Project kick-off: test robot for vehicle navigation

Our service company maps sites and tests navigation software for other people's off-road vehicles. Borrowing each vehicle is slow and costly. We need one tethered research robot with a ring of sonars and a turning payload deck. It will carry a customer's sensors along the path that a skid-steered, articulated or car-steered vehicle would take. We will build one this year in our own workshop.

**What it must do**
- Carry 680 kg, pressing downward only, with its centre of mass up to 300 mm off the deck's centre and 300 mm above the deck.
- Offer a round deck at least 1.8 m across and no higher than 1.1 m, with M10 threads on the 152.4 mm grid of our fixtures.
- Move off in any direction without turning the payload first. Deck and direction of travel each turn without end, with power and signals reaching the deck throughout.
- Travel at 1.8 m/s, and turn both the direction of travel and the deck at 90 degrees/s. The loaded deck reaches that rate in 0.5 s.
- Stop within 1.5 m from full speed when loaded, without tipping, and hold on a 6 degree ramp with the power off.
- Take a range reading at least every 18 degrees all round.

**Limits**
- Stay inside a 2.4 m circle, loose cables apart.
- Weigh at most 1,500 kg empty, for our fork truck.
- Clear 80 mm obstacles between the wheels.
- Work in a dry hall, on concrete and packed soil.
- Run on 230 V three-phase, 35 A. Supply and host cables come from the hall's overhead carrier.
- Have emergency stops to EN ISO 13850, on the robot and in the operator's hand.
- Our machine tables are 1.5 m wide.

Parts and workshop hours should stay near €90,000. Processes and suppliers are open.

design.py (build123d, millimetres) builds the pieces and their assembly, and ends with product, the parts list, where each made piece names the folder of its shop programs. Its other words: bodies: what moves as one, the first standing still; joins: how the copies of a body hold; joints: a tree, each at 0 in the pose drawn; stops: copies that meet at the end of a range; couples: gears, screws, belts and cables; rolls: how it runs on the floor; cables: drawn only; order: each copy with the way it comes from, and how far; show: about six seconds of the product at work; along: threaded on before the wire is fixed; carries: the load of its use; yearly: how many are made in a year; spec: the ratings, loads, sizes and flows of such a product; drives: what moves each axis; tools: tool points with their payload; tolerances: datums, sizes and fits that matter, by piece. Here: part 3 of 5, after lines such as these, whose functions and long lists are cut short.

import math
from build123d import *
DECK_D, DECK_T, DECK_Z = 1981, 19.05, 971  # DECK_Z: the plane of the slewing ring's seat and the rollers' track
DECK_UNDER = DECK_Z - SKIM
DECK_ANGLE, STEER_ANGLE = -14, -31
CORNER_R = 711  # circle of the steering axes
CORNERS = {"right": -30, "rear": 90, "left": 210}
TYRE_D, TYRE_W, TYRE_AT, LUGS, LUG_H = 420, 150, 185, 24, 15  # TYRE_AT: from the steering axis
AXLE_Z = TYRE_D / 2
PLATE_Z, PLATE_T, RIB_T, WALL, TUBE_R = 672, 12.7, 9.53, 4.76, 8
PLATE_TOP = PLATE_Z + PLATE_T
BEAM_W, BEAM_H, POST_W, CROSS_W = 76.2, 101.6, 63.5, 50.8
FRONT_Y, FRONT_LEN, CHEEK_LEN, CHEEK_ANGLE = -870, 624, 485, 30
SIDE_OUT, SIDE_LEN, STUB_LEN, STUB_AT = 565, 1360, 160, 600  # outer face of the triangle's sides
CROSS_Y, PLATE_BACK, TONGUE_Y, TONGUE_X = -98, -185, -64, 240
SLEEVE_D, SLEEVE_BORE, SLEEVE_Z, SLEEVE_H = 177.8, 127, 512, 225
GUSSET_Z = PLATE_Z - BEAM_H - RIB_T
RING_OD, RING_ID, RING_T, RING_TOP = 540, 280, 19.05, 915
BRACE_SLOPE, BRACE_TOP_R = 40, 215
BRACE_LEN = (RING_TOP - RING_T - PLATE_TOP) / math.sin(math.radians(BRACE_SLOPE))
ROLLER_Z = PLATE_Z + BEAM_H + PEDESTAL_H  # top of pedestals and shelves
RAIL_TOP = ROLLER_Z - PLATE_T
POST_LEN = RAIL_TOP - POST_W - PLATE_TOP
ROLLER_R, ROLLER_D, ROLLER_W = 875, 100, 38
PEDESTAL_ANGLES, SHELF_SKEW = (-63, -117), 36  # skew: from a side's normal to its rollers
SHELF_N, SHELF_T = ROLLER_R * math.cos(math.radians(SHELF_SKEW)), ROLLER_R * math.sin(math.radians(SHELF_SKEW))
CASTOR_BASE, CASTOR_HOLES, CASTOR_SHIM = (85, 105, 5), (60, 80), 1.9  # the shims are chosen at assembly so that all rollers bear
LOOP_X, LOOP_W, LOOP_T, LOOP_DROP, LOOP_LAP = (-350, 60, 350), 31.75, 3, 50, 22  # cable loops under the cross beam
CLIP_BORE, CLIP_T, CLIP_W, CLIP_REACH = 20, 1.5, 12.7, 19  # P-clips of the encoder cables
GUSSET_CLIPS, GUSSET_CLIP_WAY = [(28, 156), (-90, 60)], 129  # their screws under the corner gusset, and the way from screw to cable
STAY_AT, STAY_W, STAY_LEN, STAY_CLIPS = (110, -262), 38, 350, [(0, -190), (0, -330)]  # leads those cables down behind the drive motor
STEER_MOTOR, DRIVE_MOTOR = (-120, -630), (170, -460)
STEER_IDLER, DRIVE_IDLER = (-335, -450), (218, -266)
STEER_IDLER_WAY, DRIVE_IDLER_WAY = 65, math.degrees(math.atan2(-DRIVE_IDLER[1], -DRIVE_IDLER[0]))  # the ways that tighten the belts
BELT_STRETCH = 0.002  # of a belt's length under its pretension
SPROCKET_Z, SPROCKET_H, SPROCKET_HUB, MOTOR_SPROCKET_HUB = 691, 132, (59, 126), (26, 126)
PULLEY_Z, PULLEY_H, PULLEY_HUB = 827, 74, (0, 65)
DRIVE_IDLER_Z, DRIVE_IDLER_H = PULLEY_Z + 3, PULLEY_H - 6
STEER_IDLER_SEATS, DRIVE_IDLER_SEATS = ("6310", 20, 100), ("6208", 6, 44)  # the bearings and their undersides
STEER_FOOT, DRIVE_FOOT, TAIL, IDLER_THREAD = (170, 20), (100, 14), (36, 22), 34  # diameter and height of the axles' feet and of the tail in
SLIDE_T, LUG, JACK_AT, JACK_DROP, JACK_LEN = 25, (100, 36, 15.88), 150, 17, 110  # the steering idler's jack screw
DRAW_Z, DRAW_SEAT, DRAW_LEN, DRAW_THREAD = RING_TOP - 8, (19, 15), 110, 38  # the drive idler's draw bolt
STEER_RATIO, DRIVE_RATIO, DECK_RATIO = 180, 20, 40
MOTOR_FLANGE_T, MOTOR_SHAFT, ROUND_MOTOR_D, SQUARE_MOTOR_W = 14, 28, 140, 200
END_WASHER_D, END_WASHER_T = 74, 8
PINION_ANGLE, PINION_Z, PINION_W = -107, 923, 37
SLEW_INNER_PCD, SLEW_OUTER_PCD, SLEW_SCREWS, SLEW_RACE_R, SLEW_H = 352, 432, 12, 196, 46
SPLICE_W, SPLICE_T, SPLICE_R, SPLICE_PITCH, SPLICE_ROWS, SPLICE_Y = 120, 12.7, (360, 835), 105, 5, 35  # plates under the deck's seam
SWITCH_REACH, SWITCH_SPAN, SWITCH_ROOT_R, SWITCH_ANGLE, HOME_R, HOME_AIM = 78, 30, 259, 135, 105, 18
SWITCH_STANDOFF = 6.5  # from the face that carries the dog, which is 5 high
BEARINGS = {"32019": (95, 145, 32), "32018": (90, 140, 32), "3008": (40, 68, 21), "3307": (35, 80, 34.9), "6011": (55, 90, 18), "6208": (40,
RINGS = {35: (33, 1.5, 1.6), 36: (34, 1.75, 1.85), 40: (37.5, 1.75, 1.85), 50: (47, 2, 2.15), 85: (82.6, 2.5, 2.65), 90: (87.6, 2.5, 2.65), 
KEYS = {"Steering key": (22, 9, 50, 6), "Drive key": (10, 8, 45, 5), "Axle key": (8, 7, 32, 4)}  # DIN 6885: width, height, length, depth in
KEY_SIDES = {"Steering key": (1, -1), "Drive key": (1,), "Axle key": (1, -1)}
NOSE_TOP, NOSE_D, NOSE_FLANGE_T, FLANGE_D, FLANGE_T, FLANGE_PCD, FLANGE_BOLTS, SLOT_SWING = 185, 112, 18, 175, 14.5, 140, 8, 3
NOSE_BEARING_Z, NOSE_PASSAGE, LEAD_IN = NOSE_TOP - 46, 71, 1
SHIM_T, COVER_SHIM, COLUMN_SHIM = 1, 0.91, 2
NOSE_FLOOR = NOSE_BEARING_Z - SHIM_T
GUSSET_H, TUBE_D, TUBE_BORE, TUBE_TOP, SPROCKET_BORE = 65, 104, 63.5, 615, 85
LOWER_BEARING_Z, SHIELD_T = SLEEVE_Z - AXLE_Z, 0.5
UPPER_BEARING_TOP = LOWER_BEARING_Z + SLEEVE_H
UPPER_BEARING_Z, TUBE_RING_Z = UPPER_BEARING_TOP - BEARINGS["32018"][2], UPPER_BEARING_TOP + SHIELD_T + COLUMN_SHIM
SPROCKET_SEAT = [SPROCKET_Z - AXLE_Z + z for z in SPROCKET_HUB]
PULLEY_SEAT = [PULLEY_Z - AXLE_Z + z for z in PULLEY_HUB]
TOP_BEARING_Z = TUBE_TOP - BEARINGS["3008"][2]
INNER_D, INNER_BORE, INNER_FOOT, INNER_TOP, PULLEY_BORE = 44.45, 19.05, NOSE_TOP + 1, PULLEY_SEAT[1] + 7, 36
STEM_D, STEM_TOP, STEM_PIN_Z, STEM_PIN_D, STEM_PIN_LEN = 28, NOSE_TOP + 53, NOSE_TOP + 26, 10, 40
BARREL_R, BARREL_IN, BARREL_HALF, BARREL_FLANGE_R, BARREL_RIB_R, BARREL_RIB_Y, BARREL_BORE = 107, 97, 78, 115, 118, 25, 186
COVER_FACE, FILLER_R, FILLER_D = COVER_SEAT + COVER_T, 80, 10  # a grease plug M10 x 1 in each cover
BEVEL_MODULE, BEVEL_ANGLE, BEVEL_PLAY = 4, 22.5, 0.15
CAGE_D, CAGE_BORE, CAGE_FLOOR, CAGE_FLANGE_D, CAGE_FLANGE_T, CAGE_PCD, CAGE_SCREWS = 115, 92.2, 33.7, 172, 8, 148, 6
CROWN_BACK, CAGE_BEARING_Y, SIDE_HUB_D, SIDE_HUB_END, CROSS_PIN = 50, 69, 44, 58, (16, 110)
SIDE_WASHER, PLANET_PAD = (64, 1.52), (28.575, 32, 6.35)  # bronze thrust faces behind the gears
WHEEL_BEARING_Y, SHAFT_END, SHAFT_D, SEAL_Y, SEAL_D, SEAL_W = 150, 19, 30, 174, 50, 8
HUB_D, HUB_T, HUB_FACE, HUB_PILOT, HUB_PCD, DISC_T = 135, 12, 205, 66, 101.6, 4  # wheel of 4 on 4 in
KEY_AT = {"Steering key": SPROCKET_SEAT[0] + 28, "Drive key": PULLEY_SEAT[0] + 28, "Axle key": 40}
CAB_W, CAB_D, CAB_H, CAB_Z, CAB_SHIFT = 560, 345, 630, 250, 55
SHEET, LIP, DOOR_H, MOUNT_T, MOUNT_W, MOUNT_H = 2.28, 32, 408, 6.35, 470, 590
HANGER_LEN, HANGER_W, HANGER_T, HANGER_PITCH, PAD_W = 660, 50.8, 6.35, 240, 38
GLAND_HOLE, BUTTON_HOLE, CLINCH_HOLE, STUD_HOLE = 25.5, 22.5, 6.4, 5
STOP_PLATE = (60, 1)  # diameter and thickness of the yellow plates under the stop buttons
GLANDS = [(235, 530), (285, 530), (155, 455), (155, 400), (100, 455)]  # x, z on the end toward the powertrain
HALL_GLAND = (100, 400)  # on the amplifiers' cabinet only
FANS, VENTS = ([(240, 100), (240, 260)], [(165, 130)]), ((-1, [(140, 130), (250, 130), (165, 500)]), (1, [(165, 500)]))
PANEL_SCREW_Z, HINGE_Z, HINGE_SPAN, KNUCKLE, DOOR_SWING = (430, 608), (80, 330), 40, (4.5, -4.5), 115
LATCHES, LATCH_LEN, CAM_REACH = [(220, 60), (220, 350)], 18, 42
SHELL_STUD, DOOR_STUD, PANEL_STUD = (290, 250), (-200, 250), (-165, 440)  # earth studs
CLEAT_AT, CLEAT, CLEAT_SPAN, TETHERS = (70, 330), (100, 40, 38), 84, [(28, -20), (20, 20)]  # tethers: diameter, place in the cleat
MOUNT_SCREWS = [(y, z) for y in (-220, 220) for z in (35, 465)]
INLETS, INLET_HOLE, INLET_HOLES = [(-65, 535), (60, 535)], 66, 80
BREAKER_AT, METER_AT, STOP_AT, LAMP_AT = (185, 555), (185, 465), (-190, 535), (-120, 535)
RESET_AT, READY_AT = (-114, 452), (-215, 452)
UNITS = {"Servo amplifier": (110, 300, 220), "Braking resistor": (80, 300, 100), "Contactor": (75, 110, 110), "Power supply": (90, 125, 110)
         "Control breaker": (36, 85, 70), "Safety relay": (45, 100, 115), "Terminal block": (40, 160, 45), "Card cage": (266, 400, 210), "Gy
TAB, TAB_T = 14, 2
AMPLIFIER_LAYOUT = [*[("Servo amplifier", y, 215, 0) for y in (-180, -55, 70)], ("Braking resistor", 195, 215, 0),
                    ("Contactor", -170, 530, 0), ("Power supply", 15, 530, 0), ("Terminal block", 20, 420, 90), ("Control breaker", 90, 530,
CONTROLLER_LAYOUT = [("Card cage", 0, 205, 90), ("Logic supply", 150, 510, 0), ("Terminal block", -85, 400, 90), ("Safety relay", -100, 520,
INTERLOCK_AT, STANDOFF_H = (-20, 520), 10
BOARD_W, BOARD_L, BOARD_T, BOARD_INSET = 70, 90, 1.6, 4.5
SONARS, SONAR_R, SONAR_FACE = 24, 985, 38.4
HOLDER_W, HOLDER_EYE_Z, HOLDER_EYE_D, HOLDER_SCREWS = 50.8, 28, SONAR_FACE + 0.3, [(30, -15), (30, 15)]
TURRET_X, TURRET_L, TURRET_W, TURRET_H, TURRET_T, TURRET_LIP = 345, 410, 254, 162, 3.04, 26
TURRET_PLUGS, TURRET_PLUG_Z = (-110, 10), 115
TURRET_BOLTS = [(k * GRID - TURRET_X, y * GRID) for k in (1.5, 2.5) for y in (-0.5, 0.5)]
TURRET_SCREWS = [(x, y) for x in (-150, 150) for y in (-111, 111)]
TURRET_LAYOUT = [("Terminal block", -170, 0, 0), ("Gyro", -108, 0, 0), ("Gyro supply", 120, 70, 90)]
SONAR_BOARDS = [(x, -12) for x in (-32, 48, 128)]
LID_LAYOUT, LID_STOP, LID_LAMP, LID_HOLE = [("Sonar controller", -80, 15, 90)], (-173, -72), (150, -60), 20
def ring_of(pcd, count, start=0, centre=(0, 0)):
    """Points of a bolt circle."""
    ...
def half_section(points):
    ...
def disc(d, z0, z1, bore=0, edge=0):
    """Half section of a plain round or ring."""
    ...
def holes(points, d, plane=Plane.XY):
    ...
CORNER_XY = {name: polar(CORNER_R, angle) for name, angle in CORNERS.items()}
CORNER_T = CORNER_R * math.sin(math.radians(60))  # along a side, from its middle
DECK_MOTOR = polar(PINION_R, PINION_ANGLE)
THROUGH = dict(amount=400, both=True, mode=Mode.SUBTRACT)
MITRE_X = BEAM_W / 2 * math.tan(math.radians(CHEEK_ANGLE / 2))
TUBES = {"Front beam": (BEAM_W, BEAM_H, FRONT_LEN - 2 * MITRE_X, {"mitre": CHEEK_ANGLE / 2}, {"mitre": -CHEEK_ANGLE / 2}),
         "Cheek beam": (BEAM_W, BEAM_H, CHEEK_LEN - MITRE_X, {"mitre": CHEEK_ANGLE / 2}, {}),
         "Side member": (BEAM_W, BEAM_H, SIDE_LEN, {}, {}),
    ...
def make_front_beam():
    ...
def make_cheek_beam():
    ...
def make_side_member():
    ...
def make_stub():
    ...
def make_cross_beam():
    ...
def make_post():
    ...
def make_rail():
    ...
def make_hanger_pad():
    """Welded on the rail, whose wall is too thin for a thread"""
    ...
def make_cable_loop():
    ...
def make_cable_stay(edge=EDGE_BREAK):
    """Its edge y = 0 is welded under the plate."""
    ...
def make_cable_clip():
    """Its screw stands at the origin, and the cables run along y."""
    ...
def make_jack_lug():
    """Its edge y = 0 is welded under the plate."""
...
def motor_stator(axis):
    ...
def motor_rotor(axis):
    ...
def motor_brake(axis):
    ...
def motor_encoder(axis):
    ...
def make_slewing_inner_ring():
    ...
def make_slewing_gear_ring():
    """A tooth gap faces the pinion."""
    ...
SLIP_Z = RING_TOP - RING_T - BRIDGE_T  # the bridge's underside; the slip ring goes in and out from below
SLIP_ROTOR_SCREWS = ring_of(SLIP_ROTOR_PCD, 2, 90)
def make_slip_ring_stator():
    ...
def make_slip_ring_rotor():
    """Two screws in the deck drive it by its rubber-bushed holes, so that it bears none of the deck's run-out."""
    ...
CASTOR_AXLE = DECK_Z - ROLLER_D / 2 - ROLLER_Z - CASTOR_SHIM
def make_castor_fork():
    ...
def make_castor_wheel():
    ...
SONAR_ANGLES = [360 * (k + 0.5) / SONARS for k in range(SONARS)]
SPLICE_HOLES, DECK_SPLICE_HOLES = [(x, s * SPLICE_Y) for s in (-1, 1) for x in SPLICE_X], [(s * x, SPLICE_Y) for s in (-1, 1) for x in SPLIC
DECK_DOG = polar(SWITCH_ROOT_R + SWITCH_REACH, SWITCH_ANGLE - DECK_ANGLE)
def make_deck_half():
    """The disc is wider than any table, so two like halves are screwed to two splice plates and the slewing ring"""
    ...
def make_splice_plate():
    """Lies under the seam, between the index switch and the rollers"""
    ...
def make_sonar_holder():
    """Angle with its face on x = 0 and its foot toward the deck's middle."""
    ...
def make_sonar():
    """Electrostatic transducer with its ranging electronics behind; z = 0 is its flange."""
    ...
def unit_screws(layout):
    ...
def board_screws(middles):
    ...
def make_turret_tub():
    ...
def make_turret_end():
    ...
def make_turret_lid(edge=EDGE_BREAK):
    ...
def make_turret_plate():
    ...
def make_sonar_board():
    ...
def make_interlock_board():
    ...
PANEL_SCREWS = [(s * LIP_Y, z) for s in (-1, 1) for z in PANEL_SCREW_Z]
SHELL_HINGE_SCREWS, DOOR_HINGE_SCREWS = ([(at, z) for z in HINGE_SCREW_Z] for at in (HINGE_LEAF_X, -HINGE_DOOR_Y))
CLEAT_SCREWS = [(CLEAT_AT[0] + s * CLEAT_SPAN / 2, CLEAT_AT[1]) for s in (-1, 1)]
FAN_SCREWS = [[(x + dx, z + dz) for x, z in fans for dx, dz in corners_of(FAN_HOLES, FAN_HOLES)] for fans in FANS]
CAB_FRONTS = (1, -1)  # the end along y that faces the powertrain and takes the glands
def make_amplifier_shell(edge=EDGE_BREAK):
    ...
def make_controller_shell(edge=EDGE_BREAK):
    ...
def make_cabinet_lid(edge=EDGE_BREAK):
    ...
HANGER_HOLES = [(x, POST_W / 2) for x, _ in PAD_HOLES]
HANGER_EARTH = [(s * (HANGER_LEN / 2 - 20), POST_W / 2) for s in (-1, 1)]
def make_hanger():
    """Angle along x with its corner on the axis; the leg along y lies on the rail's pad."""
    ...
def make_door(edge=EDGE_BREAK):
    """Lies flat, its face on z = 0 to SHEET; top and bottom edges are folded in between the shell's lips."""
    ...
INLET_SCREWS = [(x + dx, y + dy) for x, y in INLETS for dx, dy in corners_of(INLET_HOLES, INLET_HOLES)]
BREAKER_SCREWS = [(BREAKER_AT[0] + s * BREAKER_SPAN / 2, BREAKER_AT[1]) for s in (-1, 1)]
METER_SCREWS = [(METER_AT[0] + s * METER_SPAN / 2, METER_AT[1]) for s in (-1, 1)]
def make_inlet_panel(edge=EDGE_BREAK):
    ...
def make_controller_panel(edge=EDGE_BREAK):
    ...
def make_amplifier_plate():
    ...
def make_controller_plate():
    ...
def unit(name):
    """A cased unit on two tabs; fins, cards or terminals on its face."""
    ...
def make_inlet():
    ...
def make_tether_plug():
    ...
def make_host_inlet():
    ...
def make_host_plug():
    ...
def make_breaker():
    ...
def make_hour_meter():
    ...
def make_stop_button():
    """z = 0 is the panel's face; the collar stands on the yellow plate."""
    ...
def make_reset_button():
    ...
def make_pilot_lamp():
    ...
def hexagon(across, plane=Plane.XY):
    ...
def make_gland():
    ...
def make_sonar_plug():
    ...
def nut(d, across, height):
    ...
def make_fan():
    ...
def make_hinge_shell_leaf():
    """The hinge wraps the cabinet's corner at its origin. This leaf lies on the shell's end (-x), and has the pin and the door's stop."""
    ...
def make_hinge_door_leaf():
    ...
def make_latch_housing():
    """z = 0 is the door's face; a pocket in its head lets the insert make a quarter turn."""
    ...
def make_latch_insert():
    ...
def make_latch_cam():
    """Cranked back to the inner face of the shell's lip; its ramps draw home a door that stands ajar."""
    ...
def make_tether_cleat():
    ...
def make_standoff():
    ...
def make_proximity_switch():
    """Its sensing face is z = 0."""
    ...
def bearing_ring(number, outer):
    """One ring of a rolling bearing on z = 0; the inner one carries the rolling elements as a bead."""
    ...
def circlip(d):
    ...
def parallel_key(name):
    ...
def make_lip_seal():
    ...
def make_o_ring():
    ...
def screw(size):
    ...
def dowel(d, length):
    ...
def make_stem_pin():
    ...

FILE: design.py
def bearing_shield(number):
    """Clamped against the inner ring; its lip runs on the outer ring's face."""
    r, rim = BEARINGS[number][0] / 2, BEARINGS[number][1] / 2 - 2.5
    return round_piece([(r + 0.05, -SHIELD_T), (r + 7.5, -SHIELD_T), (r + 10.5, -3), (rim - 3, -3), (rim, -0.05), (rim - 0.7, -0.05), (rim - 3.2, SHIELD_T - 3),
                        (r + 10.7, SHIELD_T - 3), (r + 7.7, 0), (r + 0.05, 0)])


def make_bearing_shield():
    return bearing_shield("32019")


def make_upper_shield():
    return bearing_shield("32018")


def make_clinch_nut():
    return round_piece([(2.5, -0.9), (CLINCH_HOLE / 2, -0.9), (CLINCH_HOLE / 2, 0), (4.35, 0), (4.35, 2), (2.5, 2)])


def make_earth_stud():
    return round_piece([(0, 0), (STUD_HOLE / 2, 0), (STUD_HOLE / 2, 10, 0.6), (0, 10)])


def make_earth_nut():
    with BuildPart() as piece:
        extrude(hexagon(8), amount=4.7)
        revolve(half_section([(0, 4.7), (3.75, 4.7), (3.75, 6.2, 0.55), (0, 6.2)]), Axis.Z)
        extrude(holes([(0, 0)], 5), **THROUGH)
    return piece.part


# ================================================================ where every copy stands
def spot(x=0.0, y=0.0, z=0.0, angle=0.0):
    return Location((x, y, z), (0, 0, angle))


def spots(base, points, z=0.0, flip=False):
    """Places on the plane z of base; flipped ones point down."""
    return [base * Pos(x, y, z) * Rot(180 * flip, 0, 0) for x, y in points]


def facing(origin, x_dir, z_dir):
    return Plane(origin, x_dir, z_dir).location


WORLD = Location()
SIDES = [spot(angle=30), spot(angle=150)]  # x outward, y along the side
MODULES = [spot(x, y, AXLE_Z, STEER_ANGLE) for x, y in CORNER_XY.values()]
CAGES = [m * Rot(-90, 0, 0) for m in MODULES]  # z along the axle
HORNS = [m * Rot(turn, 0, 0) for m in MODULES for turn in (-90, 90)]  # z outward along each half shaft
PLANETS = [m * Rot(0, turn, 0) for m in MODULES for turn in (90, -90)]
DECK = spot(z=DECK_UNDER, angle=DECK_ANGLE)
HALVES = [DECK, DECK * spot(angle=180)]
DECK_TOP = DECK * Pos(0, 0, DECK_T)
TURRET = DECK_TOP * Pos(TURRET_X, 0, 0)
TURRET_FLOOR, TURRET_LID = TURRET * Pos(0, 0, TURRET_T + MOUNT_T), TURRET * Pos(0, 0, TURRET_H + TURRET_T)
TURRET_ENDS = [TURRET * facing((s * (TURRET_L / 2 - TURRET_T), 0, 0), (0, s, 0), (s, 0, 0)) for s in (-1, 1)]
CABINETS = [SIDES[1] * Pos(SIDE_OUT, CAB_SHIFT, CAB_Z), SIDES[0] * Pos(SIDE_OUT, -CAB_SHIFT, CAB_Z)]  # amplifiers, controller
BACKS = [c * facing((SHEET + MOUNT_T, 0, 0), (0, 1, 0), (1, 0, 0)) for c in CABINETS]  # faces of the mounting plates
FRONTS = [c * facing((CAB_D + SHEET, 0, 0), (0, 1, 0), (1, 0, 0)) for c in CABINETS]  # faces of doors and panels
SHELVES = [(side, s) for side in SIDES for s in (-1, 1)]
ROLLERS = [spot(angle=a) * Pos(ROLLER_R, 0, ROLLER_Z) for a in PEDESTAL_ANGLES] + [side * spot(angle=s * SHELF_SKEW) * Pos(ROLLER_R, 0, ROLLER_Z) for side, s in SHELVES]
CASTORS = [at * Pos(0, 0, CASTOR_SHIM) for at in ROLLERS]
HOLDERS = [DECK_TOP * spot(angle=a) * spot(SONAR_R, angle=180) for a in SONAR_ANGLES]
REDUCERS = {axis: spot(*row[0], PLATE_Z) for axis, row in GEARMOTORS.items()}
OUTPUTS = {axis: at * spot(angle=PINION_ANGLE + 180 if axis == "Deck" else 0) for axis, at in REDUCERS.items()}
MOTORS = {axis: spot(*row[0], row[1]) for axis, row in GEARMOTORS.items()}
ENCODERS = {axis: at * spot(angle=90 * (axis == "Drive")) for axis, at in MOTORS.items()}  # the plugs look away from the tyres
GUSSETS = [spot(*CORNER_XY[k], GUSSET_Z, a) for k, a in CORNERS.items()]
STAY = facing((*STAY_AT, PLATE_Z), (1, 0, 0), (0, -1, 0))
CABLE_CLIPS = [GUSSETS[0] * spot(x, y, 0, GUSSET_CLIP_WAY) * Rot(180, 0, 0) for x, y in GUSSET_CLIPS] + spots(STAY, STAY_CLIPS, RIB_T)
IDLERS = {"Steering": (spot(*STEER_IDLER, SPROCKET_Z), *STEER_IDLER_SEATS), "Drive": (spot(*DRIVE_IDLER, DRIVE_IDLER_Z), *DRIVE_IDLER_SEATS)}
JACK_LUG = spot(*STEER_IDLER, PLATE_Z, STEER_IDLER_WAY) * facing((-JACK_AT, 0, 0), (0, 1, 0), (-1, 0, 0))
DRIVE_POST = spot(*DRIVE_IDLER, PLATE_TOP, DRIVE_IDLER_WAY + 180)
HANGERS = [c * spot(0, 0, RAIL_TOP + RIB_T - CAB_Z, 90) for c in CABINETS]
HINGES = [c * Pos(CAB_D + SHEET, -CAB_W / 2, z) for c in CABINETS for z in HINGE_Z]
ARMS = [SIDES[0] * spot(CORNER_R / 2, -CORNER_T, ROLLER_Z, HOME_AIM) * spot(HOME_R + SWITCH_REACH, angle=180), spot(angle=SWITCH_ANGLE) * Pos(SWITCH_ROOT_R, 0, RING_TOP)]
CHEEK_RUN = TUBES["Cheek beam"][2] / 2
CHEEKS = [Pos(s * (FRONT_LEN / 2 - MITRE_X), FRONT_Y + BEAM_W / 2, PLATE_Z + BEAM_H / 2) * spot(angle=s * CHEEK_ANGLE) * Rot(0, 90 - 90 * s, 0) * Pos(CHEEK_RUN, 0, 0) for s in (1, -1)]
BRACE_R = BRACE_TOP_R + BRACE_LEN / 2 * math.cos(math.radians(BRACE_SLOPE))
RAIL_N, UNDER_Z = SIDE_OUT - POST_W / 2, PLATE_Z - BEAM_H / 2


def end_face(k, side, x, z, depth=0.0):
    """A place on the end of cabinet k, z pointing out of it."""
    return CABINETS[k] * facing((x, side * (CAB_W / 2 - depth), z), (1, 0, 0), (0, side, 0))


def keyed(bases, key, shaft_d):
    return [b * facing((s * (shaft_d / 2 - KEYS[key][3]), 0, KEY_AT[key]), (0, s, 0), (s, 0, 0)) for b in bases for s in KEY_SIDES[key]]


def raised(bases, z):
    return [b * Pos(0, 0, z) for b in bases]


def behind(bases, sheet):
    """Places for the nuts behind parts that stand on a sheet."""
    return [b * Pos(0, 0, -sheet) * Rot(180, 0, 0) for b in bases]


LAYOUTS = [(BACKS[0], AMPLIFIER_LAYOUT), (BACKS[1], CONTROLLER_LAYOUT), (TURRET_FLOOR, TURRET_LAYOUT), (TURRET_LID, LID_LAYOUT)]
CAB_GLANDS = [end_face(k, front, x, z) for k, front in enumerate(CAB_FRONTS) for x, z in GLANDS]
SENSOR_GLAND = end_face(0, CAB_FRONTS[0], *HALL_GLAND)
TURRET_GLAND = TURRET_ENDS[0] * Pos(0, TURRET_PLUG_Z, TURRET_T)
SONAR_PLUGS = [TURRET * facing((x, -TURRET_W / 2, TURRET_PLUG_Z), (1, 0, 0), (0, -1, 0)) for x in TURRET_PLUGS] + [TURRET_ENDS[1] * Pos(0, TURRET_PLUG_Z, TURRET_T)]
STOPS = [FRONTS[0] * Pos(*STOP_AT), FRONTS[1] * Pos(*STOP_AT), TURRET_LID * Pos(*LID_STOP)]
LAMPS = [FRONTS[1] * Pos(*LAMP_AT), TURRET_LID * Pos(*LID_LAMP), FRONTS[0] * Pos(*READY_AT)]
RESETS = [FRONTS[0] * Pos(*RESET_AT)]
STANDOFFS = spots(BACKS[1], board_screws([INTERLOCK_AT])) + spots(TURRET_FLOOR, board_screws(SONAR_BOARDS))
IDLER_BEARINGS = {axis: (number, [at * Pos(0, 0, z) for z in seats]) for axis, (at, number, *seats) in IDLERS.items()}

DOOR_LATCHES = [p for f in FRONTS for p in spots(f, LATCHES)]
CLAMP_WASHERS = [spot(*STEER_IDLER, PLATE_Z - SLIDE_T) * Rot(180, 0, 0), spot(*DRIVE_IDLER, PLATE_Z) * Rot(180, 0, 0)]
# for each cabinet: the faces of its shell, door and panel that take an earth stud, and the ends of its strap to the frame
EARTH_STUDS = [p for k, f in enumerate(FRONTS) for p in (end_face(k, -1, *SHELL_STUD), f * Pos(*DOOR_STUD), f * Pos(*PANEL_STUD))]
EARTH_STRAPS = [(hanger * Pos(*HANGER_EARTH[k], HANGER_T), side * Pos(SHELF_N + SHELF_SWITCH[1][0], s * (SHELF_T - SHELF_SWITCH[1][1]), ROLLER_Z))
                for k, (hanger, (side, s)) in enumerate(zip(HANGERS, (SHELVES[2], SHELVES[1])))]
SHELLS, PANELS = ("Amplifier shell", "Controller shell"), ("Inlet panel", "Controller panel")
# self-clinching nuts, by the sheet that they are pressed into
CLINCHED = {
    **{f"{shell}-1": behind(spots(BACKS[k], MOUNT_SCREWS), MOUNT_T + SHEET) + behind(spots(FRONTS[k], PANEL_SCREWS), 2 * SHEET)
       + behind([end_face(k, -1, *p) for p in SHELL_HINGE_SCREWS + CLEAT_SCREWS * (k == 0)], SHEET) for k, shell in enumerate(SHELLS)},
    **{f"Door-{k + 1}": behind(spots(f, DOOR_HINGE_SCREWS), SHEET) for k, f in enumerate(FRONTS)},
    "Inlet panel-1": behind(spots(FRONTS[0], INLET_SCREWS + BREAKER_SCREWS + METER_SCREWS), SHEET),
    "Turret tub-1": behind(spots(TURRET_LID, TURRET_SCREWS), 2 * TURRET_T), "Turret lid-1": behind(spots(TURRET_LID, unit_screws(LID_LAYOUT)), TURRET_T),
}
WHEEL_BEARING_W = BEARINGS["6208"][2]
BEARING_AT = {"Lower steering bearing": ("32019", raised(MODULES, LOWER_BEARING_Z)), "Upper steering bearing": ("32018", raised(MODULES, UPPER_BEARING_Z)),
              "Drive tube bearing": ("3008", raised(MODULES, TOP_BEARING_Z)), "Pinion bearing": ("3307", raised(MODULES, NOSE_BEARING_Z)),
              "Cage bearing": ("6011", raised(HORNS, CAGE_BEARING_Y)), "Wheel bearing": ("6208", raised(HORNS, WHEEL_BEARING_Y)),
              **{f"{axis} idler bearing": row for axis, row in IDLER_BEARINGS.items()}}
CLIP_AT = {"Tube snap ring": (90, raised(MODULES, TUBE_RING_Z)), "Sprocket snap ring": (85, raised(MODULES, SPROCKET_SEAT[1])),
           "Pulley circlip": (36, raised(MODULES, PULLEY_SEAT[1])), "Pinion circlip": (35, raised(MODULES, SHIM_Z)),
           "Shaft circlip": (40, raised(HORNS, WHEEL_BEARING_Y - RINGS[40][1]) + raised(IDLER_BEARINGS["Drive"][1][1:], WHEEL_BEARING_W)),
           "Idler circlip": (50, raised(IDLER_BEARINGS["Steering"][1][1:], BEARINGS["6310"][2])), "Cross pin ring": (CAGE_D, [c * spot(0, 0, -RINGS[CAGE_D][2] / 2, 100) for c in CAGES]),
           "Bore circlip": (80, raised(HORNS, WHEEL_BEARING_Y + WHEEL_BEARING_W))}
END_WASHERS = [spot(*row[0], row[5][1]) for row in GEARMOTORS.values()]
SCREW_AT = {
    "Flange bolt": ("ISO4017 M12x35", [p for m in MODULES for p in spots(m, FLANGE_SCREWS, FLANGE_TOP + 2.5)]),
    "Cover screw": ("ISO4762 M8x25", [p for h in HORNS for p in spots(h, COVER_HOLES, COVER_FACE)]),
    "Cage screw, thread lock": ("ISO10642 M8x25", [p for c in CAGES for p in spots(c, CAGE_HOLES, CAGE_JOINT + CAGE_FLANGE_T)]),
    "Wheel bolt, thread lock": ("ISO4017 M12x16", [p for h in HORNS for p in spots(h, HUB_HOLES, HUB_FACE + DISC_T)]),
    "Reducer bolt": ("ISO4017 M12x30", [p for axis, at in REDUCERS.items() for p in spots(at, REDUCER_SCREWS, PLATE_T + 2.5 * (axis == "Deck"))]),
    **{f"{axis} motor screw": (f"ISO4762 M{thread}x30", spots(MOTORS[axis], ring_of(pcd, 4, 45), -MOTOR_FLANGE_T, True)) for axis, (_, _, (pcd, _, thread), *_) in GEARMOTORS.items()},
    "End screw, thread lock": ("ISO10642 M12x30", raised(END_WASHERS, END_WASHER_T)),
    "Idler clamp screw, thread lock": ("ISO4762 M20x45", raised(CLAMP_WASHERS, 3)),
    "Jack screw": (f"ISO4017 M16x{JACK_LEN}", [JACK_LUG * Pos(0, JACK_DROP, JACK_LEN + STEER_FOOT[0] / 2 - JACK_AT)]),
    "Draw bolt": (f"ISO4762 M10x{DRAW_LEN}", [DRIVE_POST * facing((DRAW_SEAT[1], 0, DRAW_Z - PLATE_TOP), (0, 1, 0), (1, 0, 0))]),
    "Slewing ring screw": ("ISO4762 M10x50", spots(WORLD, SLEW_INNER, RING_TOP + SLEW_H - 11)),
    "Deck screw": ("ISO10642 M10x35", spots(DECK_TOP, SLEW_OUTER)),
    "Splice screw": ("ISO4762 M10x30", [p for half in HALVES for p in spots(half, SPLICE_HOLES, -SPLICE_T, True)]),
    "Rotor screw, thread lock": ("ISO10642 M5x30", spots(DECK_TOP, SLIP_ROTOR_SCREWS)),
    "Slip ring screw": ("ISO4762 M5x10", spots(WORLD, SLIP_SCREWS, SLIP_Z - 4, True)),
    "Switch arm screw": ("ISO4762 M5x16", [p for arm in ARMS for p in spots(arm, [(0, s * SWITCH_SPAN / 2) for s in (-1, 1)], WALL)]),
    "Switch dog": ("ISO4762 M5x10", [MODULES[0] * Pos(*HOME_DOG, SPROCKET_Z + SPROCKET_H - AXLE_Z), *spots(DECK, [DECK_DOG], 0, True)]),
    "Castor screw, thread lock": ("ISO4762 M8x16", [p for at in CASTORS for p in spots(at, CASTOR_SCREWS, CASTOR_BASE[2])]),
    "Hanger screw, thread lock": ("ISO4762 M8x16", [p for h in HANGERS for p in spots(h, HANGER_HOLES, HANGER_T)]),
    "Earth screw": ("ISO7380 M5x6", [p for strap in EARTH_STRAPS for p in strap]),
    "Clip screw": ("ISO7380 M5x10", raised(CABLE_CLIPS, CLIP_T)),
    "Cleat screw": ("ISO4762 M5x45", [end_face(0, -1, *p, -CLEAT[2]) for p in CLEAT_SCREWS]),
    "Plate screw": ("ISO7380 M5x12", [p for b in BACKS for p in spots(b, MOUNT_SCREWS)]),
    "Unit screw": ("ISO7380 M5x8", [p for base, layout in LAYOUTS for p in spots(base, unit_screws(layout), TAB_T)]),
    "Panel screw": ("ISO7380 M5x8", [p for f in FRONTS for p in spots(f, PANEL_SCREWS)]),
    "Hinge screw": ("ISO7380 M5x8", [p for k, f in enumerate(FRONTS) for p in spots(f, DOOR_HINGE_SCREWS, 2) + [end_face(k, -1, *at, -2) for at in SHELL_HINGE_SCREWS]]),
    "Inlet screw": ("ISO7380 M5x10", spots(FRONTS[0], INLET_SCREWS + BREAKER_SCREWS + METER_SCREWS, 4)),
    "Fan screw": ("ISO7380 M4x12", [end_face(k, 1, *at) for k, places in enumerate(FAN_SCREWS) for at in places]),
    "Board screw": ("ISO4762 M3x6", raised(STANDOFFS, STANDOFF_H + BOARD_T)),
    "Turret bolt": ("ISO4762 M10x25", spots(TURRET_FLOOR, TURRET_BOLTS)),
    "Lid screw": ("ISO7380 M5x10", spots(TURRET_LID, TURRET_SCREWS)),
    "Holder screw": ("ISO7380 M4x12", [p for h in HOLDERS for p in spots(h, HOLDER_SCREWS, WALL)]),
}
AT = {
    "Powertrain plate": [spot(z=PLATE_Z)],
    "Front beam": [spot(0, FRONT_Y + BEAM_W / 2, PLATE_Z + BEAM_H / 2)],
    "Cheek beam": CHEEKS,
    "Beam cap": [c * facing((CHEEK_RUN, 0, 0), (0, 1, 0), (1, 0, 0)) for c in CHEEKS],
    "Side member": [side * spot(SIDE_OUT - BEAM_W / 2, 0, UNDER_Z, 90) for side in SIDES],
    "Stub": [spot(s * STUB_AT, BEAM_W / 2 - SIDE_OUT, UNDER_Z) for s in (1, -1)],
    "Cross beam": [spot(0, CROSS_Y, PLATE_Z - BEAM_W / 2)],
    "Rear plate": [spot(*CORNER_XY["rear"], PLATE_Z, CORNERS["rear"])],
    "Corner gusset": GUSSETS, "Cable stay": [STAY], "Cable clip": CABLE_CLIPS,
    "Sleeve": [spot(x, y, SLEEVE_Z) for x, y in CORNER_XY.values()],
    "Post": [side * Pos(RAIL_N, s * SHELF_T, PLATE_TOP + POST_LEN / 2) * Rot(0, 90, 0) for side, s in SHELVES],
    "Rail": [side * spot(RAIL_N, 0, RAIL_TOP - POST_W / 2, 90 * s) for side, s in zip(SIDES, (1, -1))],
    "Shelf": [side * Pos(SHELF_N, s * SHELF_T, ROLLER_Z if s > 0 else RAIL_TOP) * Rot(180 * (s > 0), 0, 0) for side, s in SHELVES],
    "Shelf rib": [side * facing((SIDE_OUT, s * SHELF_T + RIB_T / 2, RAIL_TOP), (1, 0, 0), (0, -1, 0)) for side, s in SHELVES],
    "Pedestal": [at * Rot(180, 0, 0) for at in ROLLERS[:2]],
    "Ring wall": [spot(*DECK_MOTOR, PLATE_TOP)],
    "Brace": [spot(angle=a + 180) * Pos(-BRACE_R, 0, (PLATE_TOP + RING_TOP - RING_T) / 2) * Rot(0, -BRACE_SLOPE, 0) for a in CORNERS.values()],
    "Ring flange": [spot(z=RING_TOP - RING_T)],
    "Slip ring bridge": [spot(z=SLIP_Z)],
    "Hanger pad": [h * Pos(0, POST_W / 2, -RIB_T) for h in HANGERS],
    "Cable loop": [spot(x, CROSS_Y, PLATE_Z - BEAM_W - LOOP_DROP - LOOP_T) for x in LOOP_X],
    "Draw nut": [Pos(0, 0, RING_TOP - RING_T) * DRAW_FACE.location * spot(angle=30)], "Jack lug": [JACK_LUG], "Jack nut": [JACK_LUG * Pos(0, JACK_DROP, LUG[2])],
    "Differential housing": MODULES, "Steering tube": MODULES, "Drive tube": MODULES, "Bevel pinion": MODULES,
    "Steering flange": raised(MODULES, NOSE_TOP), "Pinion shim": raised(MODULES, NOSE_FLOOR), "Clamp shim": raised(MODULES, SHIM_Z),
    "Bearing shield": raised(MODULES, LOWER_BEARING_Z), "Upper shield": behind(raised(MODULES, UPPER_BEARING_TOP), 0), "Column shim": raised(MODULES, UPPER_BEARING_TOP + SHIELD_T),
    "Flange washer": [p for m in MODULES for p in spots(m, FLANGE_SCREWS, FLANGE_TOP)],
    "Tube gusset": [m * spot(angle=90 * k) * facing((TUBE_D / 2, RIB_T / 2, FLANGE_TOP), (1, 0, 0), (0, -1, 0)) for m in MODULES for k in range(4)],
    "Stem pin": [m * facing((-STEM_PIN_LEN / 2, 0, STEM_PIN_Z), (0, 1, 0), (1, 0, 0)) for m in MODULES],
    "Cage cup": CAGES, "Cage lid": CAGES, "Crown wheel": CAGES,
    "Cross pin": [m * facing((-CROSS_PIN[1] / 2, 0, 0), (0, 1, 0), (1, 0, 0)) for m in MODULES],
    "Planet gear": PLANETS, "Planet pad": PLANETS, "Side washer": raised(HORNS, CAGE_FLOOR - SIDE_WASHER[1]),
    "Cover shim": raised(HORNS, BARREL_HALF), "Filler plug": [p for h in HORNS for p in spots(h, FILLER, COVER_FACE)],
    "Side gear": HORNS, "Axle cover": HORNS, "Half shaft": HORNS,
    "Lip seal": raised(HORNS, SEAL_Y), "Cover O-ring": raised(HORNS, ORING_AT), "Rim": raised(HORNS, TYRE_AT),
    "Tyre": [c * spot(0, 0, s * TYRE_AT, 90) for c in CAGES for s in (1, -1)],
    "Steering key": keyed(MODULES, "Steering key", SPROCKET_BORE), "Drive key": keyed(MODULES, "Drive key", PULLEY_BORE), "Axle key": keyed(HORNS, "Axle key", SHAFT_D),
    "Steering sprocket": raised(MODULES, SPROCKET_Z - AXLE_Z), "Drive pulley": raised(MODULES, PULLEY_Z - AXLE_Z),
    "Steering motor sprocket": [spot(*STEER_MOTOR, SPROCKET_Z)], "Drive motor pulley": [spot(*DRIVE_MOTOR, PULLEY_Z)],
    "Steering belt": [spot(z=SPROCKET_Z + SPROCKET_H / 2)], "Drive belt": [spot(z=PULLEY_Z + PULLEY_H / 2)],
    **{f"{axis} idler": [row[0]] for axis, row in IDLERS.items()},
    "Steering idler axle": [spot(*STEER_IDLER, PLATE_TOP)], "Idler slide": [spot(*STEER_IDLER, PLATE_Z - SLIDE_T)], "Drive idler post": [DRIVE_POST],
    "Clamp washer": CLAMP_WASHERS, "Reducer washer": spots(REDUCERS["Deck"], REDUCER_SCREWS, PLATE_T),
    "End washer": END_WASHERS,
    "Deck pinion": [OUTPUTS["Deck"] * Pos(0, 0, PINION_Z - PLATE_Z)],
    **{f"{axis} reducer {part}": [(OUTPUTS if part == "output" else REDUCERS)[axis]] for axis in GEARMOTORS for part in ("case", "output", "input")},
    **{f"{axis} motor {part}": [(ENCODERS if part == "encoder" else MOTORS)[axis]] for axis in GEARMOTORS for part in ("stator", "rotor", "brake", "encoder")},
    "Slewing inner ring": [spot(z=RING_TOP)], "Slewing gear ring": [spot(z=RING_TOP, angle=DECK_ANGLE)],
    "Slip ring stator": [spot(z=SLIP_Z)], "Slip ring rotor": [spot(z=SLIP_Z, angle=DECK_ANGLE)],
    "Castor shim": ROLLERS, "Castor fork": CASTORS, "Castor wheel": [at * Pos(0, 0, CASTOR_AXLE) * Rot(0, 90, 0) for at in CASTORS],
    "Switch arm": ARMS,
    "Proximity switch": [ARMS[0] * Pos(SWITCH_REACH, 0, SPROCKET_Z + SPROCKET_H + SWITCH_STANDOFF - ROLLER_Z), ARMS[1] * Pos(SWITCH_REACH, 0, DECK_UNDER - SWITCH_STANDOFF - RING_TOP) * Rot(180, 0, 0)],
    "Switch nut": [arm * Pos(SWITCH_REACH, 0, WALL) for arm in ARMS],
    "Deck half": HALVES, "Splice plate": raised(HALVES, -SPLICE_T),
    "Sonar holder": HOLDERS, "Sonar": [h * facing((WALL, 0, HOLDER_EYE_Z), (0, 1, 0), (-1, 0, 0)) for h in HOLDERS],
    "Turret tub": [TURRET], "Turret end": TURRET_ENDS, "Turret plate": [TURRET * Pos(0, 0, TURRET_T)], "Turret lid": [TURRET * Pos(0, 0, TURRET_H)],
    "Sonar board": spots(TURRET_FLOOR, SONAR_BOARDS, STANDOFF_H), "Interlock board": spots(BACKS[1], [INTERLOCK_AT], STANDOFF_H), "Standoff": STANDOFFS,
    "Amplifier shell": CABINETS[:1], "Controller shell": CABINETS[1:],
    "Cabinet lid": [c * Pos(CAB_D / 2, 0, z) for c in CABINETS for z in (0, CAB_H - SHEET)],
    "Hanger": HANGERS,
    "Amplifier plate": raised(BACKS[:1], -MOUNT_T), "Controller plate": raised(BACKS[1:], -MOUNT_T),
    "Inlet panel": raised(FRONTS[:1], -SHEET), "Controller panel": raised(FRONTS[1:], -SHEET), "Door": raised(FRONTS, -SHEET),
    "Hinge shell leaf": HINGES, "Hinge door leaf": HINGES,
    "Latch housing": DOOR_LATCHES, "Latch insert": DOOR_LATCHES, "Latch cam": DOOR_LATCHES, "Latch nut": behind(DOOR_LATCHES, SHEET),
    "Clinch nut": [p for places in CLINCHED.values() for p in places], "Earth stud": behind(EARTH_STUDS, 0), "Earth nut": behind(EARTH_STUDS, SHEET),
    "Tether cleat": [end_face(0, -1, *CLEAT_AT)],
    **{name: [base * spot(x, y, 0, angle) for base, layout in LAYOUTS for kind, x, y, angle in layout if kind == name] for name in UNITS},
    **dict.fromkeys(("Inlet", "Tether plug"), spots(FRONTS[0], INLETS[:1])), **dict.fromkeys(("Host inlet", "Host plug"), spots(FRONTS[0], INLETS[1:])),
    "Breaker": spots(FRONTS[0], [BREAKER_AT]), "Hour meter": spots(FRONTS[0], [METER_AT]),
    "Stop button": STOPS, "Stop plate": STOPS, "Pilot lamp": LAMPS, "Reset button": RESETS,
    "Button nut": behind(STOPS[:2] + LAMPS[:1], SHEET) + behind(STOPS[2:] + LAMPS[1:2], TURRET_T) + behind(LAMPS[2:] + RESETS, SHEET),
    "Gland": CAB_GLANDS + [TURRET_GLAND, SENSOR_GLAND], "Sonar plug": SONAR_PLUGS,
    "Gland nut": behind(CAB_GLANDS, SHEET) + behind([TURRET_GLAND] + SONAR_PLUGS, TURRET_T) + behind([SENSOR_GLAND], SHEET),
    "Fan": behind([end_face(k, 1, *at) for k, places in enumerate(FANS) for at in places], SHEET),
    **{f"{name} {ring} ring": places for name, (_, places) in BEARING_AT.items() for ring in ("inner", "outer")},
    **{name: places for name, (_, places) in {**CLIP_AT, **SCREW_AT}.items()},
}


def shape_of(name):
    """The solid of a piece from the families of bought parts that share a function; None for every other piece, whose solid is handed to copies."""
    words = name.split()
    if name in SCREW_AT:
        return screw(SCREW_AT[name][0])
    if name in CLIP_AT:
        return circlip(CLIP_AT[name][0])
    if " ".join(words[:-2]) in BEARING_AT:
        return bearing_ring(BEARING_AT[" ".join(words[:-2])][0], words[-2] == "outer")
    if name in KEYS:
        return parallel_key(name)
    if name in UNITS:
        return unit(name)
    families = {"case": reducer_case, "output": reducer_output, "input": reducer_input, "stator": motor_stator, "rotor": motor_rotor, "brake": motor_brake, "encoder": motor_encoder}
    if words[0] in GEARMOTORS and words[-1] in families:
        return families[words[-1]](words[0])
    return None


def copies(name, shape=None):
    shape = shape or shape_of(name)
    return [at * shape for at in AT[name]]


if __name__ == "__main__":
    assembly = Compound(children=[
        *copies("Powertrain plate", make_powertrain_plate()),  # Powertrain plate
        *copies("Front beam", make_front_beam()),  # Front beam
        *copies("Cheek beam", make_cheek_beam()),  # Cheek beam
        *copies("Beam cap", make_beam_cap()),  # Beam cap
        *copies("Side member", make_side_member()),  # Side member
        *copies("Stub", make_stub()),  # Stub
        *copies("Cross beam", make_cross_beam()),  # Cross beam
        *copies("Rear plate", make_rear_plate()),  # Rear plate
        *copies("Corner gusset", make_corner_gusset()),  # Corner gusset
        *copies("Sleeve", make_sleeve()),  # Sleeve
        *copies("Post", make_post()),  # Post
        *copies("Rail", make_rail()),  # Rail
        *copies("Shelf", make_shelf()),  # Shelf
        *copies("Shelf rib", make_shelf_rib()),  # Shelf rib
        *copies("Pedestal", make_pedestal()),  # Pedestal
        *copies("Ring wall", make_ring_wall()),  # Ring wall
        *copies("Brace", make_brace()),  # Brace
        *copies("Ring flange", make_ring_flange()),  # Ring flange
        *copies("Slip ring bridge", make_slip_ring_bridge()),  # Slip ring bridge
        *copies("Hanger pad", make_hanger_pad()),  # Hanger pad
        *copies("Cable loop", make_cable_loop()),  # Cable loop
        *copies("Cable stay", make_cable_stay()),  # Cable stay
        *copies("Cable clip", make_cable_clip()),  # Cable clip
        *copies("Jack lug", make_jack_lug()),  # Jack lug
        *copies("Differential housing", make_differential_housing()),  # Differential housing
        *copies("Steering tube", make_steering_tube()),  # Steering tube
        *copies("Drive tube", make_drive_tube()),  # Drive tube
        *copies("Bevel pinion", make_bevel_pinion()),  # Bevel pinion
        *copies("Steering flange", make_steering_flange()),  # Steering flange
        *copies("Pinion shim", round_piece(disc(79.9, 0, SHIM_T, 70))),  # Pinion shim
        *copies("Clamp shim", round_piece(disc(79.9, 0, SHIM_T, 70))),  # Clamp shim
        *copies("Column shim", round_piece(disc(100, 0, COLUMN_SHIM, 90.1))),  # Column shim
        *copies("Flange washer", round_piece(disc(24, 0, 2.5, 13))),  # Flange washer
        *copies("Tube gusset", make_tube_gusset()),  # Tube gusset
        *copies("Stem pin", make_stem_pin()),  # Stem pin
        *copies("Bearing shield", make_bearing_shield()),  # Bearing shield
        *copies("Upper shield", make_upper_shield()),  # Upper shield
        *copies("Cage cup", make_cage_cup()),  # Cage cup
        *copies("Cage lid", make_cage_lid()),  # Cage lid
        *copies("Crown wheel", make_crown_wheel()),  # Crown wheel
        *copies("Cross pin", dowel(*CROSS_PIN)),  # Cross pin
        *copies("Planet gear", make_planet_gear()),  # Planet gear
        *copies("Side gear", make_side_gear()),  # Side gear
        *copies("Side washer", make_side_washer()),  # Side washer
        *copies("Planet pad", make_planet_pad()),  # Planet pad
        *copies("Axle cover", make_axle_cover()),  # Axle cover
        *copies("Cover shim", make_cover_shim()),  # Cover shim
        *copies("Filler plug", make_filler_plug()),  # Filler plug
        *copies("Half shaft", make_half_shaft()),  # Half shaft
        *copies("Lip seal", make_lip_seal()),  # Lip seal
        *copies("Cover O-ring", make_o_ring()),  # Cover O-ring
        *copies("Rim", make_rim()),  # Rim
        *copies("Tyre", make_tyre()),  # Tyre
        *copies("Steering key"),  # Steering key
        *copies("Drive key"),  # Drive key
        *copies("Axle key"),  # Axle key
        *copies("Steering sprocket", make_steering_sprocket()),  # Steering sprocket
        *copies("Drive pulley", make_drive_pulley()),  # Drive pulley
        *copies("Steering motor sprocket", make_steering_motor_sprocket()),  # Steering motor sprocket
        *copies("Drive motor pulley", make_drive_motor_pulley()),  # Drive motor pulley
        *copies("Steering belt", make_steering_belt()),  # Steering belt
        *copies("Drive belt", make_drive_belt()),  # Drive belt
        *copies("Steering idler", make_steering_idler()),  # Steering idler
        *copies("Drive idler", make_drive_idler()),  # Drive idler
        *copies("Steering idler axle", make_steering_idler_axle()),  # Steering idler axle

        *copies("Idler slide", make_idler_slide()),  # Idler slide
        *copies("Drive idler post", make_drive_idler_post()),  # Drive idler post
        *copies("Jack nut", nut(16, 24, 8)),  # Jack nut
        *copies("Draw nut", nut(10, 16, 5)),  # Draw nut
        *copies("Clamp washer", round_piece(disc(37, 0, 3, 21))),  # Clamp washer
        *copies("Reducer washer", round_piece(disc(24, 0, 2.5, 13))),  # Reducer washer
        *copies("End washer", make_end_washer()),  # End washer
        *copies("Deck pinion", make_deck_pinion()),  # Deck pinion
        *copies("Steering reducer case"),  # Steering reducer case
        *copies("Steering reducer output"),  # Steering reducer output
        *copies("Steering reducer input"),  # Steering reducer input
        *copies("Drive reducer case"),  # Drive reducer case
        *copies("Drive reducer output"),  # Drive reducer output
        *copies("Drive reducer input"),  # Drive reducer input
        *copies("Deck reducer case"),  # Deck reducer case
        *copies("Deck reducer output"),  # Deck reducer output
        *copies("Deck reducer input"),  # Deck reducer input
        *copies("Steering motor stator"),  # Steering motor stator
        *copies("Steering motor rotor"),  # Steering motor rotor
        *copies("Steering motor brake"),  # Steering motor brake
        *copies("Steering motor encoder"),  # Steering motor encoder
        *copies("Drive motor stator"),  # Drive motor stator
        *copies("Drive motor rotor"),  # Drive motor rotor
        *copies("Drive motor brake"),  # Drive motor brake
        *copies("Drive motor encoder"),  # Drive motor encoder
        *copies("Deck motor stator"),  # Deck motor stator
        *copies("Deck motor rotor"),  # Deck motor rotor
        *copies("Deck motor brake"),  # Deck motor brake
        *copies("Deck motor encoder"),  # Deck motor encoder
        *copies("Slewing inner ring", make_slewing_inner_ring()),  # Slewing inner ring
        *copies("Slewing gear ring", make_slewing_gear_ring()),  # Slewing gear ring
        *copies("Slip ring stator", make_slip_ring_stator()),  # Slip ring stator
        *copies("Slip ring rotor", make_slip_ring_rotor()),  # Slip ring rotor
        *copies("Castor shim", make_castor_shim()),  # Castor shim
        *copies("Castor fork", make_castor_fork()),  # Castor fork
        *copies("Castor wheel", make_castor_wheel()),  # Castor wheel
        *copies("Switch arm", make_switch_arm()),  # Switch arm
        *copies("Proximity switch", make_proximity_switch()),  # Proximity switch
        *copies("Switch nut", nut(12, 18, 6)),  # Switch nut
        *copies("Deck half", make_deck_half()),  # Deck half
        *copies("Splice plate", make_splice_plate()),  # Splice plate
        *copies("Sonar holder", make_sonar_holder()),  # Sonar holder
        *copies("Sonar", make_sonar()),  # Sonar
        *copies("Turret tub", make_turret_tub()),  # Turret tub
        *copies("Turret end", make_turret_end()),  # Turret end
        *copies("Turret plate", make_turret_plate()),  # Turret plate
        *copies("Turret lid", make_turret_lid()),  # Turret lid
        *copies("Sonar board", make_sonar_board()),  # Sonar board
        *copies("Interlock board", make_interlock_board()),  # Interlock board
        *copies("Standoff", make_standoff()),  # Standoff
        *copies("Amplifier shell", make_amplifier_shell()),  # Amplifier shell
        *copies("Controller shell", make_controller_shell()),  # Controller shell
        *copies("Cabinet lid", make_cabinet_lid()),  # Cabinet lid
        *copies("Hanger", make_hanger()),  # Hanger
        *copies("Amplifier plate", make_amplifier_plate()),  # Amplifier plate
        *copies("Controller plate", make_controller_plate()),  # Controller plate
        *copies("Inlet panel", make_inlet_panel()),  # Inlet panel
        *copies("Controller panel", make_controller_panel()),  # Controller panel
        *copies("Door", make_door()),  # Door
        *copies("Hinge shell leaf", make_hinge_shell_leaf()),  # Hinge shell leaf
        *copies("Hinge door leaf", make_hinge_door_leaf()),  # Hinge door leaf
        *copies("Latch housing", make_latch_housing()),  # Latch housing
        *copies("Latch insert", make_latch_insert()),  # Latch insert
        *copies("Latch cam", make_latch_cam()),  # Latch cam
        *copies("Latch nut", nut(22, 27, 6)),  # Latch nut
        *copies("Clinch nut", make_clinch_nut()),  # Clinch nut
        *copies("Earth stud", make_earth_stud()),  # Earth stud
        *copies("Earth nut", make_earth_nut()),  # Earth nut
        *copies("Tether cleat", make_tether_cleat()),  # Tether cleat
        *copies("Servo amplifier"),  # Servo amplifier
        *copies("Braking resistor"),  # Braking resistor
        *copies("Contactor"),  # Contactor
        *copies("Power supply"),  # Power supply
        *copies("Logic supply"),  # Logic supply
        *copies("Control breaker"),  # Control breaker
        *copies("Safety relay"),  # Safety relay
        *copies("Terminal block"),  # Terminal block
        *copies("Card cage"),  # Card cage
        *copies("Gyro"),  # Gyro
        *copies("Gyro supply"),  # Gyro supply
        *copies("Sonar controller"),  # Sonar controller
        *copies("Inlet", make_inlet()),  # Inlet
        *copies("Tether plug", make_tether_plug()),  # Tether plug
        *copies("Host inlet", make_host_inlet()),  # Host inlet
        *copies("Host plug", make_host_plug()),  # Host plug
        *copies("Breaker", make_breaker()),  # Breaker
        *copies("Hour meter", make_hour_meter()),  # Hour meter
        *copies("Stop button", make_stop_button()),  # Stop button
        *copies("Stop plate", round_piece(disc(STOP_PLATE[0], 0, STOP_PLATE[1], BUTTON_HOLE))),  # Stop plate
        *copies("Reset button", make_reset_button()),  # Reset button
        *copies("Pilot lamp", make_pilot_lamp()),  # Pilot lamp
        *copies("Button nut", nut(22, 27, 6)),  # Button nut
        *copies("Gland", make_gland()),  # Gland
        *copies("Sonar plug", make_sonar_plug()),  # Sonar plug
        *copies("Gland nut", nut(25, 30, 5)),  # Gland nut
        *copies("Fan", make_fan()),  # Fan
        *copies("Lower steering bearing inner ring"),  # Lower steering bearing inner ring
        *copies("Lower steering bearing outer ring"),  # Lower steering bearing outer ring
        *copies("Upper steering bearing inner ring"),  # Upper steering bearing inner ring
        *copies("Upper steering bearing outer ring"),  # Upper steering bearing outer ring
        *copies("Drive tube bearing inner ring"),  # Drive tube bearing inner ring
        *copies("Drive tube bearing outer ring"),  # Drive tube bearing outer ring
        *copies("Pinion bearing inner ring"),  # Pinion bearing inner ring
        *copies("Pinion bearing outer ring"),  # Pinion bearing outer ring
        *copies("Cage bearing inner ring"),  # Cage bearing inner ring
        *copies("Cage bearing outer ring"),  # Cage bearing outer ring
        *copies("Wheel bearing inner ring"),  # Wheel bearing inner ring
        *copies("Wheel bearing outer ring"),  # Wheel bearing outer ring
        *copies("Steering idler bearing inner ring"),  # Steering idler bearing inner ring
        *copies("Steering idler bearing outer ring"),  # Steering idler bearing outer ring
        *copies("Drive idler bearing inner ring"),  # Drive idler bearing inner ring
        *copies("Drive idler bearing outer ring"),  # Drive idler bearing outer ring
        *copies("Tube snap ring"),  # Tube snap ring
        *copies("Sprocket snap ring"),  # Sprocket snap ring
        *copies("Pulley circlip"),  # Pulley circlip
        *copies("Pinion circlip"),  # Pinion circlip
        *copies("Shaft circlip"),  # Shaft circlip
        *copies("Idler circlip"),  # Idler circlip
        *copies("Cross pin ring"),  # Cross pin ring
        *copies("Bore circlip"),  # Bore circlip
        *copies("Flange bolt"),  # Flange bolt
        *copies("Cover screw"),  # Cover screw
        *copies("Cage screw, thread lock"),  # Cage screw, thread lock
        *copies("Wheel bolt, thread lock"),  # Wheel bolt, thread lock
        *copies("Reducer bolt"),  # Reducer bolt
        *copies("Steering motor screw"),  # Steering motor screw
        *copies("Drive motor screw"),  # Drive motor screw
        *copies("Deck motor screw"),  # Deck motor screw
        *copies("End screw, thread lock"),  # End screw, thread lock
        *copies("Idler clamp screw, thread lock"),  # Idler clamp screw, thread lock
        *copies("Jack screw"),  # Jack screw
        *copies("Draw bolt"),  # Draw bolt
        *copies("Slewing ring screw"),  # Slewing ring screw
        *copies("Deck screw"),  # Deck screw
        *copies("Splice screw"),  # Splice screw
        *copies("Rotor screw, thread lock"),  # Rotor screw, thread lock
        *copies("Slip ring screw"),  # Slip ring screw
        *copies("Switch arm screw"),  # Switch arm screw
        *copies("Switch dog"),  # Switch dog
        *copies("Castor screw, thread lock"),  # Castor screw, thread lock
        *copies("Hanger screw, thread lock"),  # Hanger screw, thread lock
        *copies("Plate screw"),  # Plate screw
        *copies("Unit screw"),  # Unit screw
        *copies("Panel screw"),  # Panel screw
        *copies("Earth screw"),  # Earth screw
        *copies("Cleat screw"),  # Cleat screw
        *copies("Clip screw"),  # Clip screw
        *copies("Hinge screw"),  # Hinge screw
        *copies("Inlet screw"),  # Inlet screw
        *copies("Fan screw"),  # Fan screw
        *copies("Board screw"),  # Board screw
        *copies("Turret bolt"),  # Turret bolt
        *copies("Lid screw"),  # Lid screw
        *copies("Holder screw"),  # Holder screw
    ])


# ================================================================ the product
def of(name, *numbers):
    """Names of copies: those numbered, or all."""
    return [f"{name}-{k}" for k in numbers or range(1, len(AT[name]) + 1)]


def share(k, parts, *names):
    """The copies of these pieces that belong to the k-th of several like groups."""
    return [copy for name in names for copy in of(name)[k * len(AT[name]) // parts:(k + 1) * len(AT[name]) // parts]]


def every(*names):
    return share(0, 1, *names)


def where(base, *point):
    return [round(v, 3) for v in (base * Pos(*point)).position]


def toward(base, *way):
    return [round(v, 5) for v in (base * Pos(*way)).position - base.position]


def place_of(copy):
    name, number = copy.rsplit("-", 1)
    return AT[name][int(number) - 1]


def clinched(sheet):
    """The clinch nuts that are pressed into this copy."""
    hosts = [host for host, places in CLINCHED.items() for _ in places]
    return [nut for nut, host in zip(of("Clinch nut"), hosts) if host == sheet]


def made(name, material, finish):
    return {name: {"folder": name.lower().replace(" ", "_"), "material": material, "finish": finish}}


def bought(name, what, finish="steel", grams=None, threads=(), **more):
    return {name: {"bought": what, "finish": finish, **({"grams": grams} if grams else {}), **({"threads": list(threads)} if threads else {}), **more}}


def threads(points, d, pitch, z0, z1, male=False):
    return [{"male": male, "d": d, "pitch": pitch, "from": [x, y, z0], "to": [x, y, z1]} for x, y in points]


def belt_teeth(wheels, pitch):
    """Belts this long are wound endless to the count of their teeth, and fill their path when tensioned; the idler makes up the rest."""
    return round(sum(e.length for e in belt_face(wheels, 0.1 * pitch).edges()) / (1 + BELT_STRETCH) / pitch)


STEEL, ALLOY, SHEET_ALLOY, PAINT, DARK, BLACK = "mild steel S235", "aluminium 6061-T6", "aluminium 5052-H32", "light grey paint", "dark grey paint", "black plastic"
MIDDLE = [(0, 0)]
FRAME_PIECES = ["Front beam", "Cheek beam", "Beam cap", "Side member", "Stub", "Cross beam", "Rear plate", "Corner gusset", "Post", "Rail",
                "Shelf", "Shelf rib", "Pedestal", "Ring wall", "Brace", "Ring flange", "Slip ring bridge", "Hanger pad", "Cable loop", "Cable stay"]
MADE = {
    (STEEL, PAINT): FRAME_PIECES + ["Steering flange", "Tube gusset"],
    ("structural steel S355", PAINT): ["Powertrain plate", "Jack lug", "Sleeve", "Steering tube"],
    ("phosphor bronze", "bronze"): ["Side washer", "Planet pad"],
    ("stainless steel 304", "steel"): ["Cover shim"],
    ("cast iron", DARK): ["Differential housing"],
    ("steel C45", "blackened steel"): ["Axle cover", "Cage cup", "Cage lid", "Idler slide", "End washer"],
    ("alloy steel 42CrMo4", "blackened steel"): ["Steering idler axle", "Drive idler post"],
    ("alloy steel 42CrMo4", "steel"): ["Drive tube", "Half shaft", "Deck pinion"],
    (ALLOY, "aluminium"): ["Steering idler", "Drive idler", "Deck half", "Splice plate", "Sonar holder", "Switch arm", "Turret plate", "Amplifier plate", "Controller plate"],
    (SHEET_ALLOY, "aluminium"): ["Castor shim", "Turret tub", "Turret end", "Turret lid"],
    (STEEL, DARK): ["Amplifier shell", "Controller shell", "Cabinet lid", "Hanger", "Door", "Inlet panel", "Controller panel"],
    ("FR4", "green plastic"): ["Sonar board", "Interlock board"],
}
# name, and grams of stator, rotor, brake and encoder
MOTOR_DATA = {"Steering": ("brushless servomotor 230 V 9 kW 3000 rpm 28.6 N m with Hall sensors, encoder and 40.7 N m brake", (19000, 8000, 3000, 500)),
              "Drive": ("brushless servomotor 230 V 11 kW 3000 rpm 35 N m with Hall sensors, encoder and 18 N m brake", (26000, 9500, 2200, 400)),
              "Deck": ("brushless servomotor 230 V 4.5 kW 3000 rpm 14.3 N m with Hall sensors, 2500-line encoder and 20 N m brake", (14000, 5000, 1800, 400))}
# ratio, output torque, and grams of case, output and input
REDUCER_DATA = {"Steering": (STEER_RATIO, 2500, (48000, 7000, 1200)), "Drive": (DRIVE_RATIO, 1250, (42000, 8500, 1500)), "Deck": (DECK_RATIO, 1250, (45000, 10000, 1500))}
# Pressed rings take up a ball bearing's play, so they are ordered with the wider clearances C3 and C4.
BEARING_KIND = {"32019": ("tapered roller bearing 32019 X", 1850), "32018": ("tapered roller bearing 32018 X", 1750), "3008": ("double-row angular contact ball bearing 3008-2RS C3", 260),
                "3307": ("double-row angular contact ball bearing 3307-2RS C3", 720), "6011": ("ball bearing 6011 C3", 390), "6208": ("ball bearing 6208-2RS C4", 370),
                "6310": ("ball bearing 6310-2RS C4", 1080)}
UNIT_DATA = {"Servo amplifier": ("servo amplifier 230 V three-phase 40 A 80 A peak, with Hall input, brake output and its own fan", "aluminium", 7000), "Braking resistor": ("caged braking resistor 8 ohm 1 kW with thermal switch", "zinc steel", 2500),
             "Contactor": ("contactor 3-pole 50 A with mirror contact, coil 24 V with varistor", BLACK, 1100), "Power supply": ("power supply 230 V to 24 V 15 A, fused", "aluminium", 1300),
             "Logic supply": ("DC converter 24 V to 5 V 20 A, fused", "aluminium", 900), "Control breaker": ("circuit breaker 2-pole 6 A", "off-white plastic", 250),
             "Safety relay": ("two-channel safety relay 24 V with monitored reset and three force-guided contacts 6 A", "yellow plastic", 350),
             "Terminal block": ("two-tier terminal block 60-way with jumpers and earth bar", "grey plastic", 450),
             "Card cage": ("card cage with real-time multiprocessor, three motion control boards and I/O, 5 V 80 W", "aluminium", 9000),
             "Gyro": ("single-axis rate gyro 15 V", "black paint", 500), "Gyro supply": ("DC converter 24 V to 15 V and 5 V 25 W, fused", "aluminium", 250),
             "Sonar controller": ("single-board computer in a case, 5 V 3 W", "aluminium", 450)}
WHEEL = "wheel 4.33R-8, 4 on 4 in, with 16 x 6-8 bar-lug tyre for 1000 kg"
SLEWING = "sealed four-point slewing ring bearing 320 x 490 x 56 with outer gear, module 5, 96 teeth"
SLIP_RING, CASTOR = "slip ring 36 circuits 10 A with rubber-bushed drive flange", "rigid castor 100 mm, plate 105 x 85, 450 kg, with roller bearing"
HINGE, LATCH = f"external corner hinge 60 mm with a stop at {DOOR_SWING} degrees", "quarter-turn cam latch 22 mm with slotted insert, ramped cam and friction spring"
BEVEL_SET = f"case-hardened bevel gear, module {BEVEL_MODULE}, {{}} teeth"
PIECES = {}
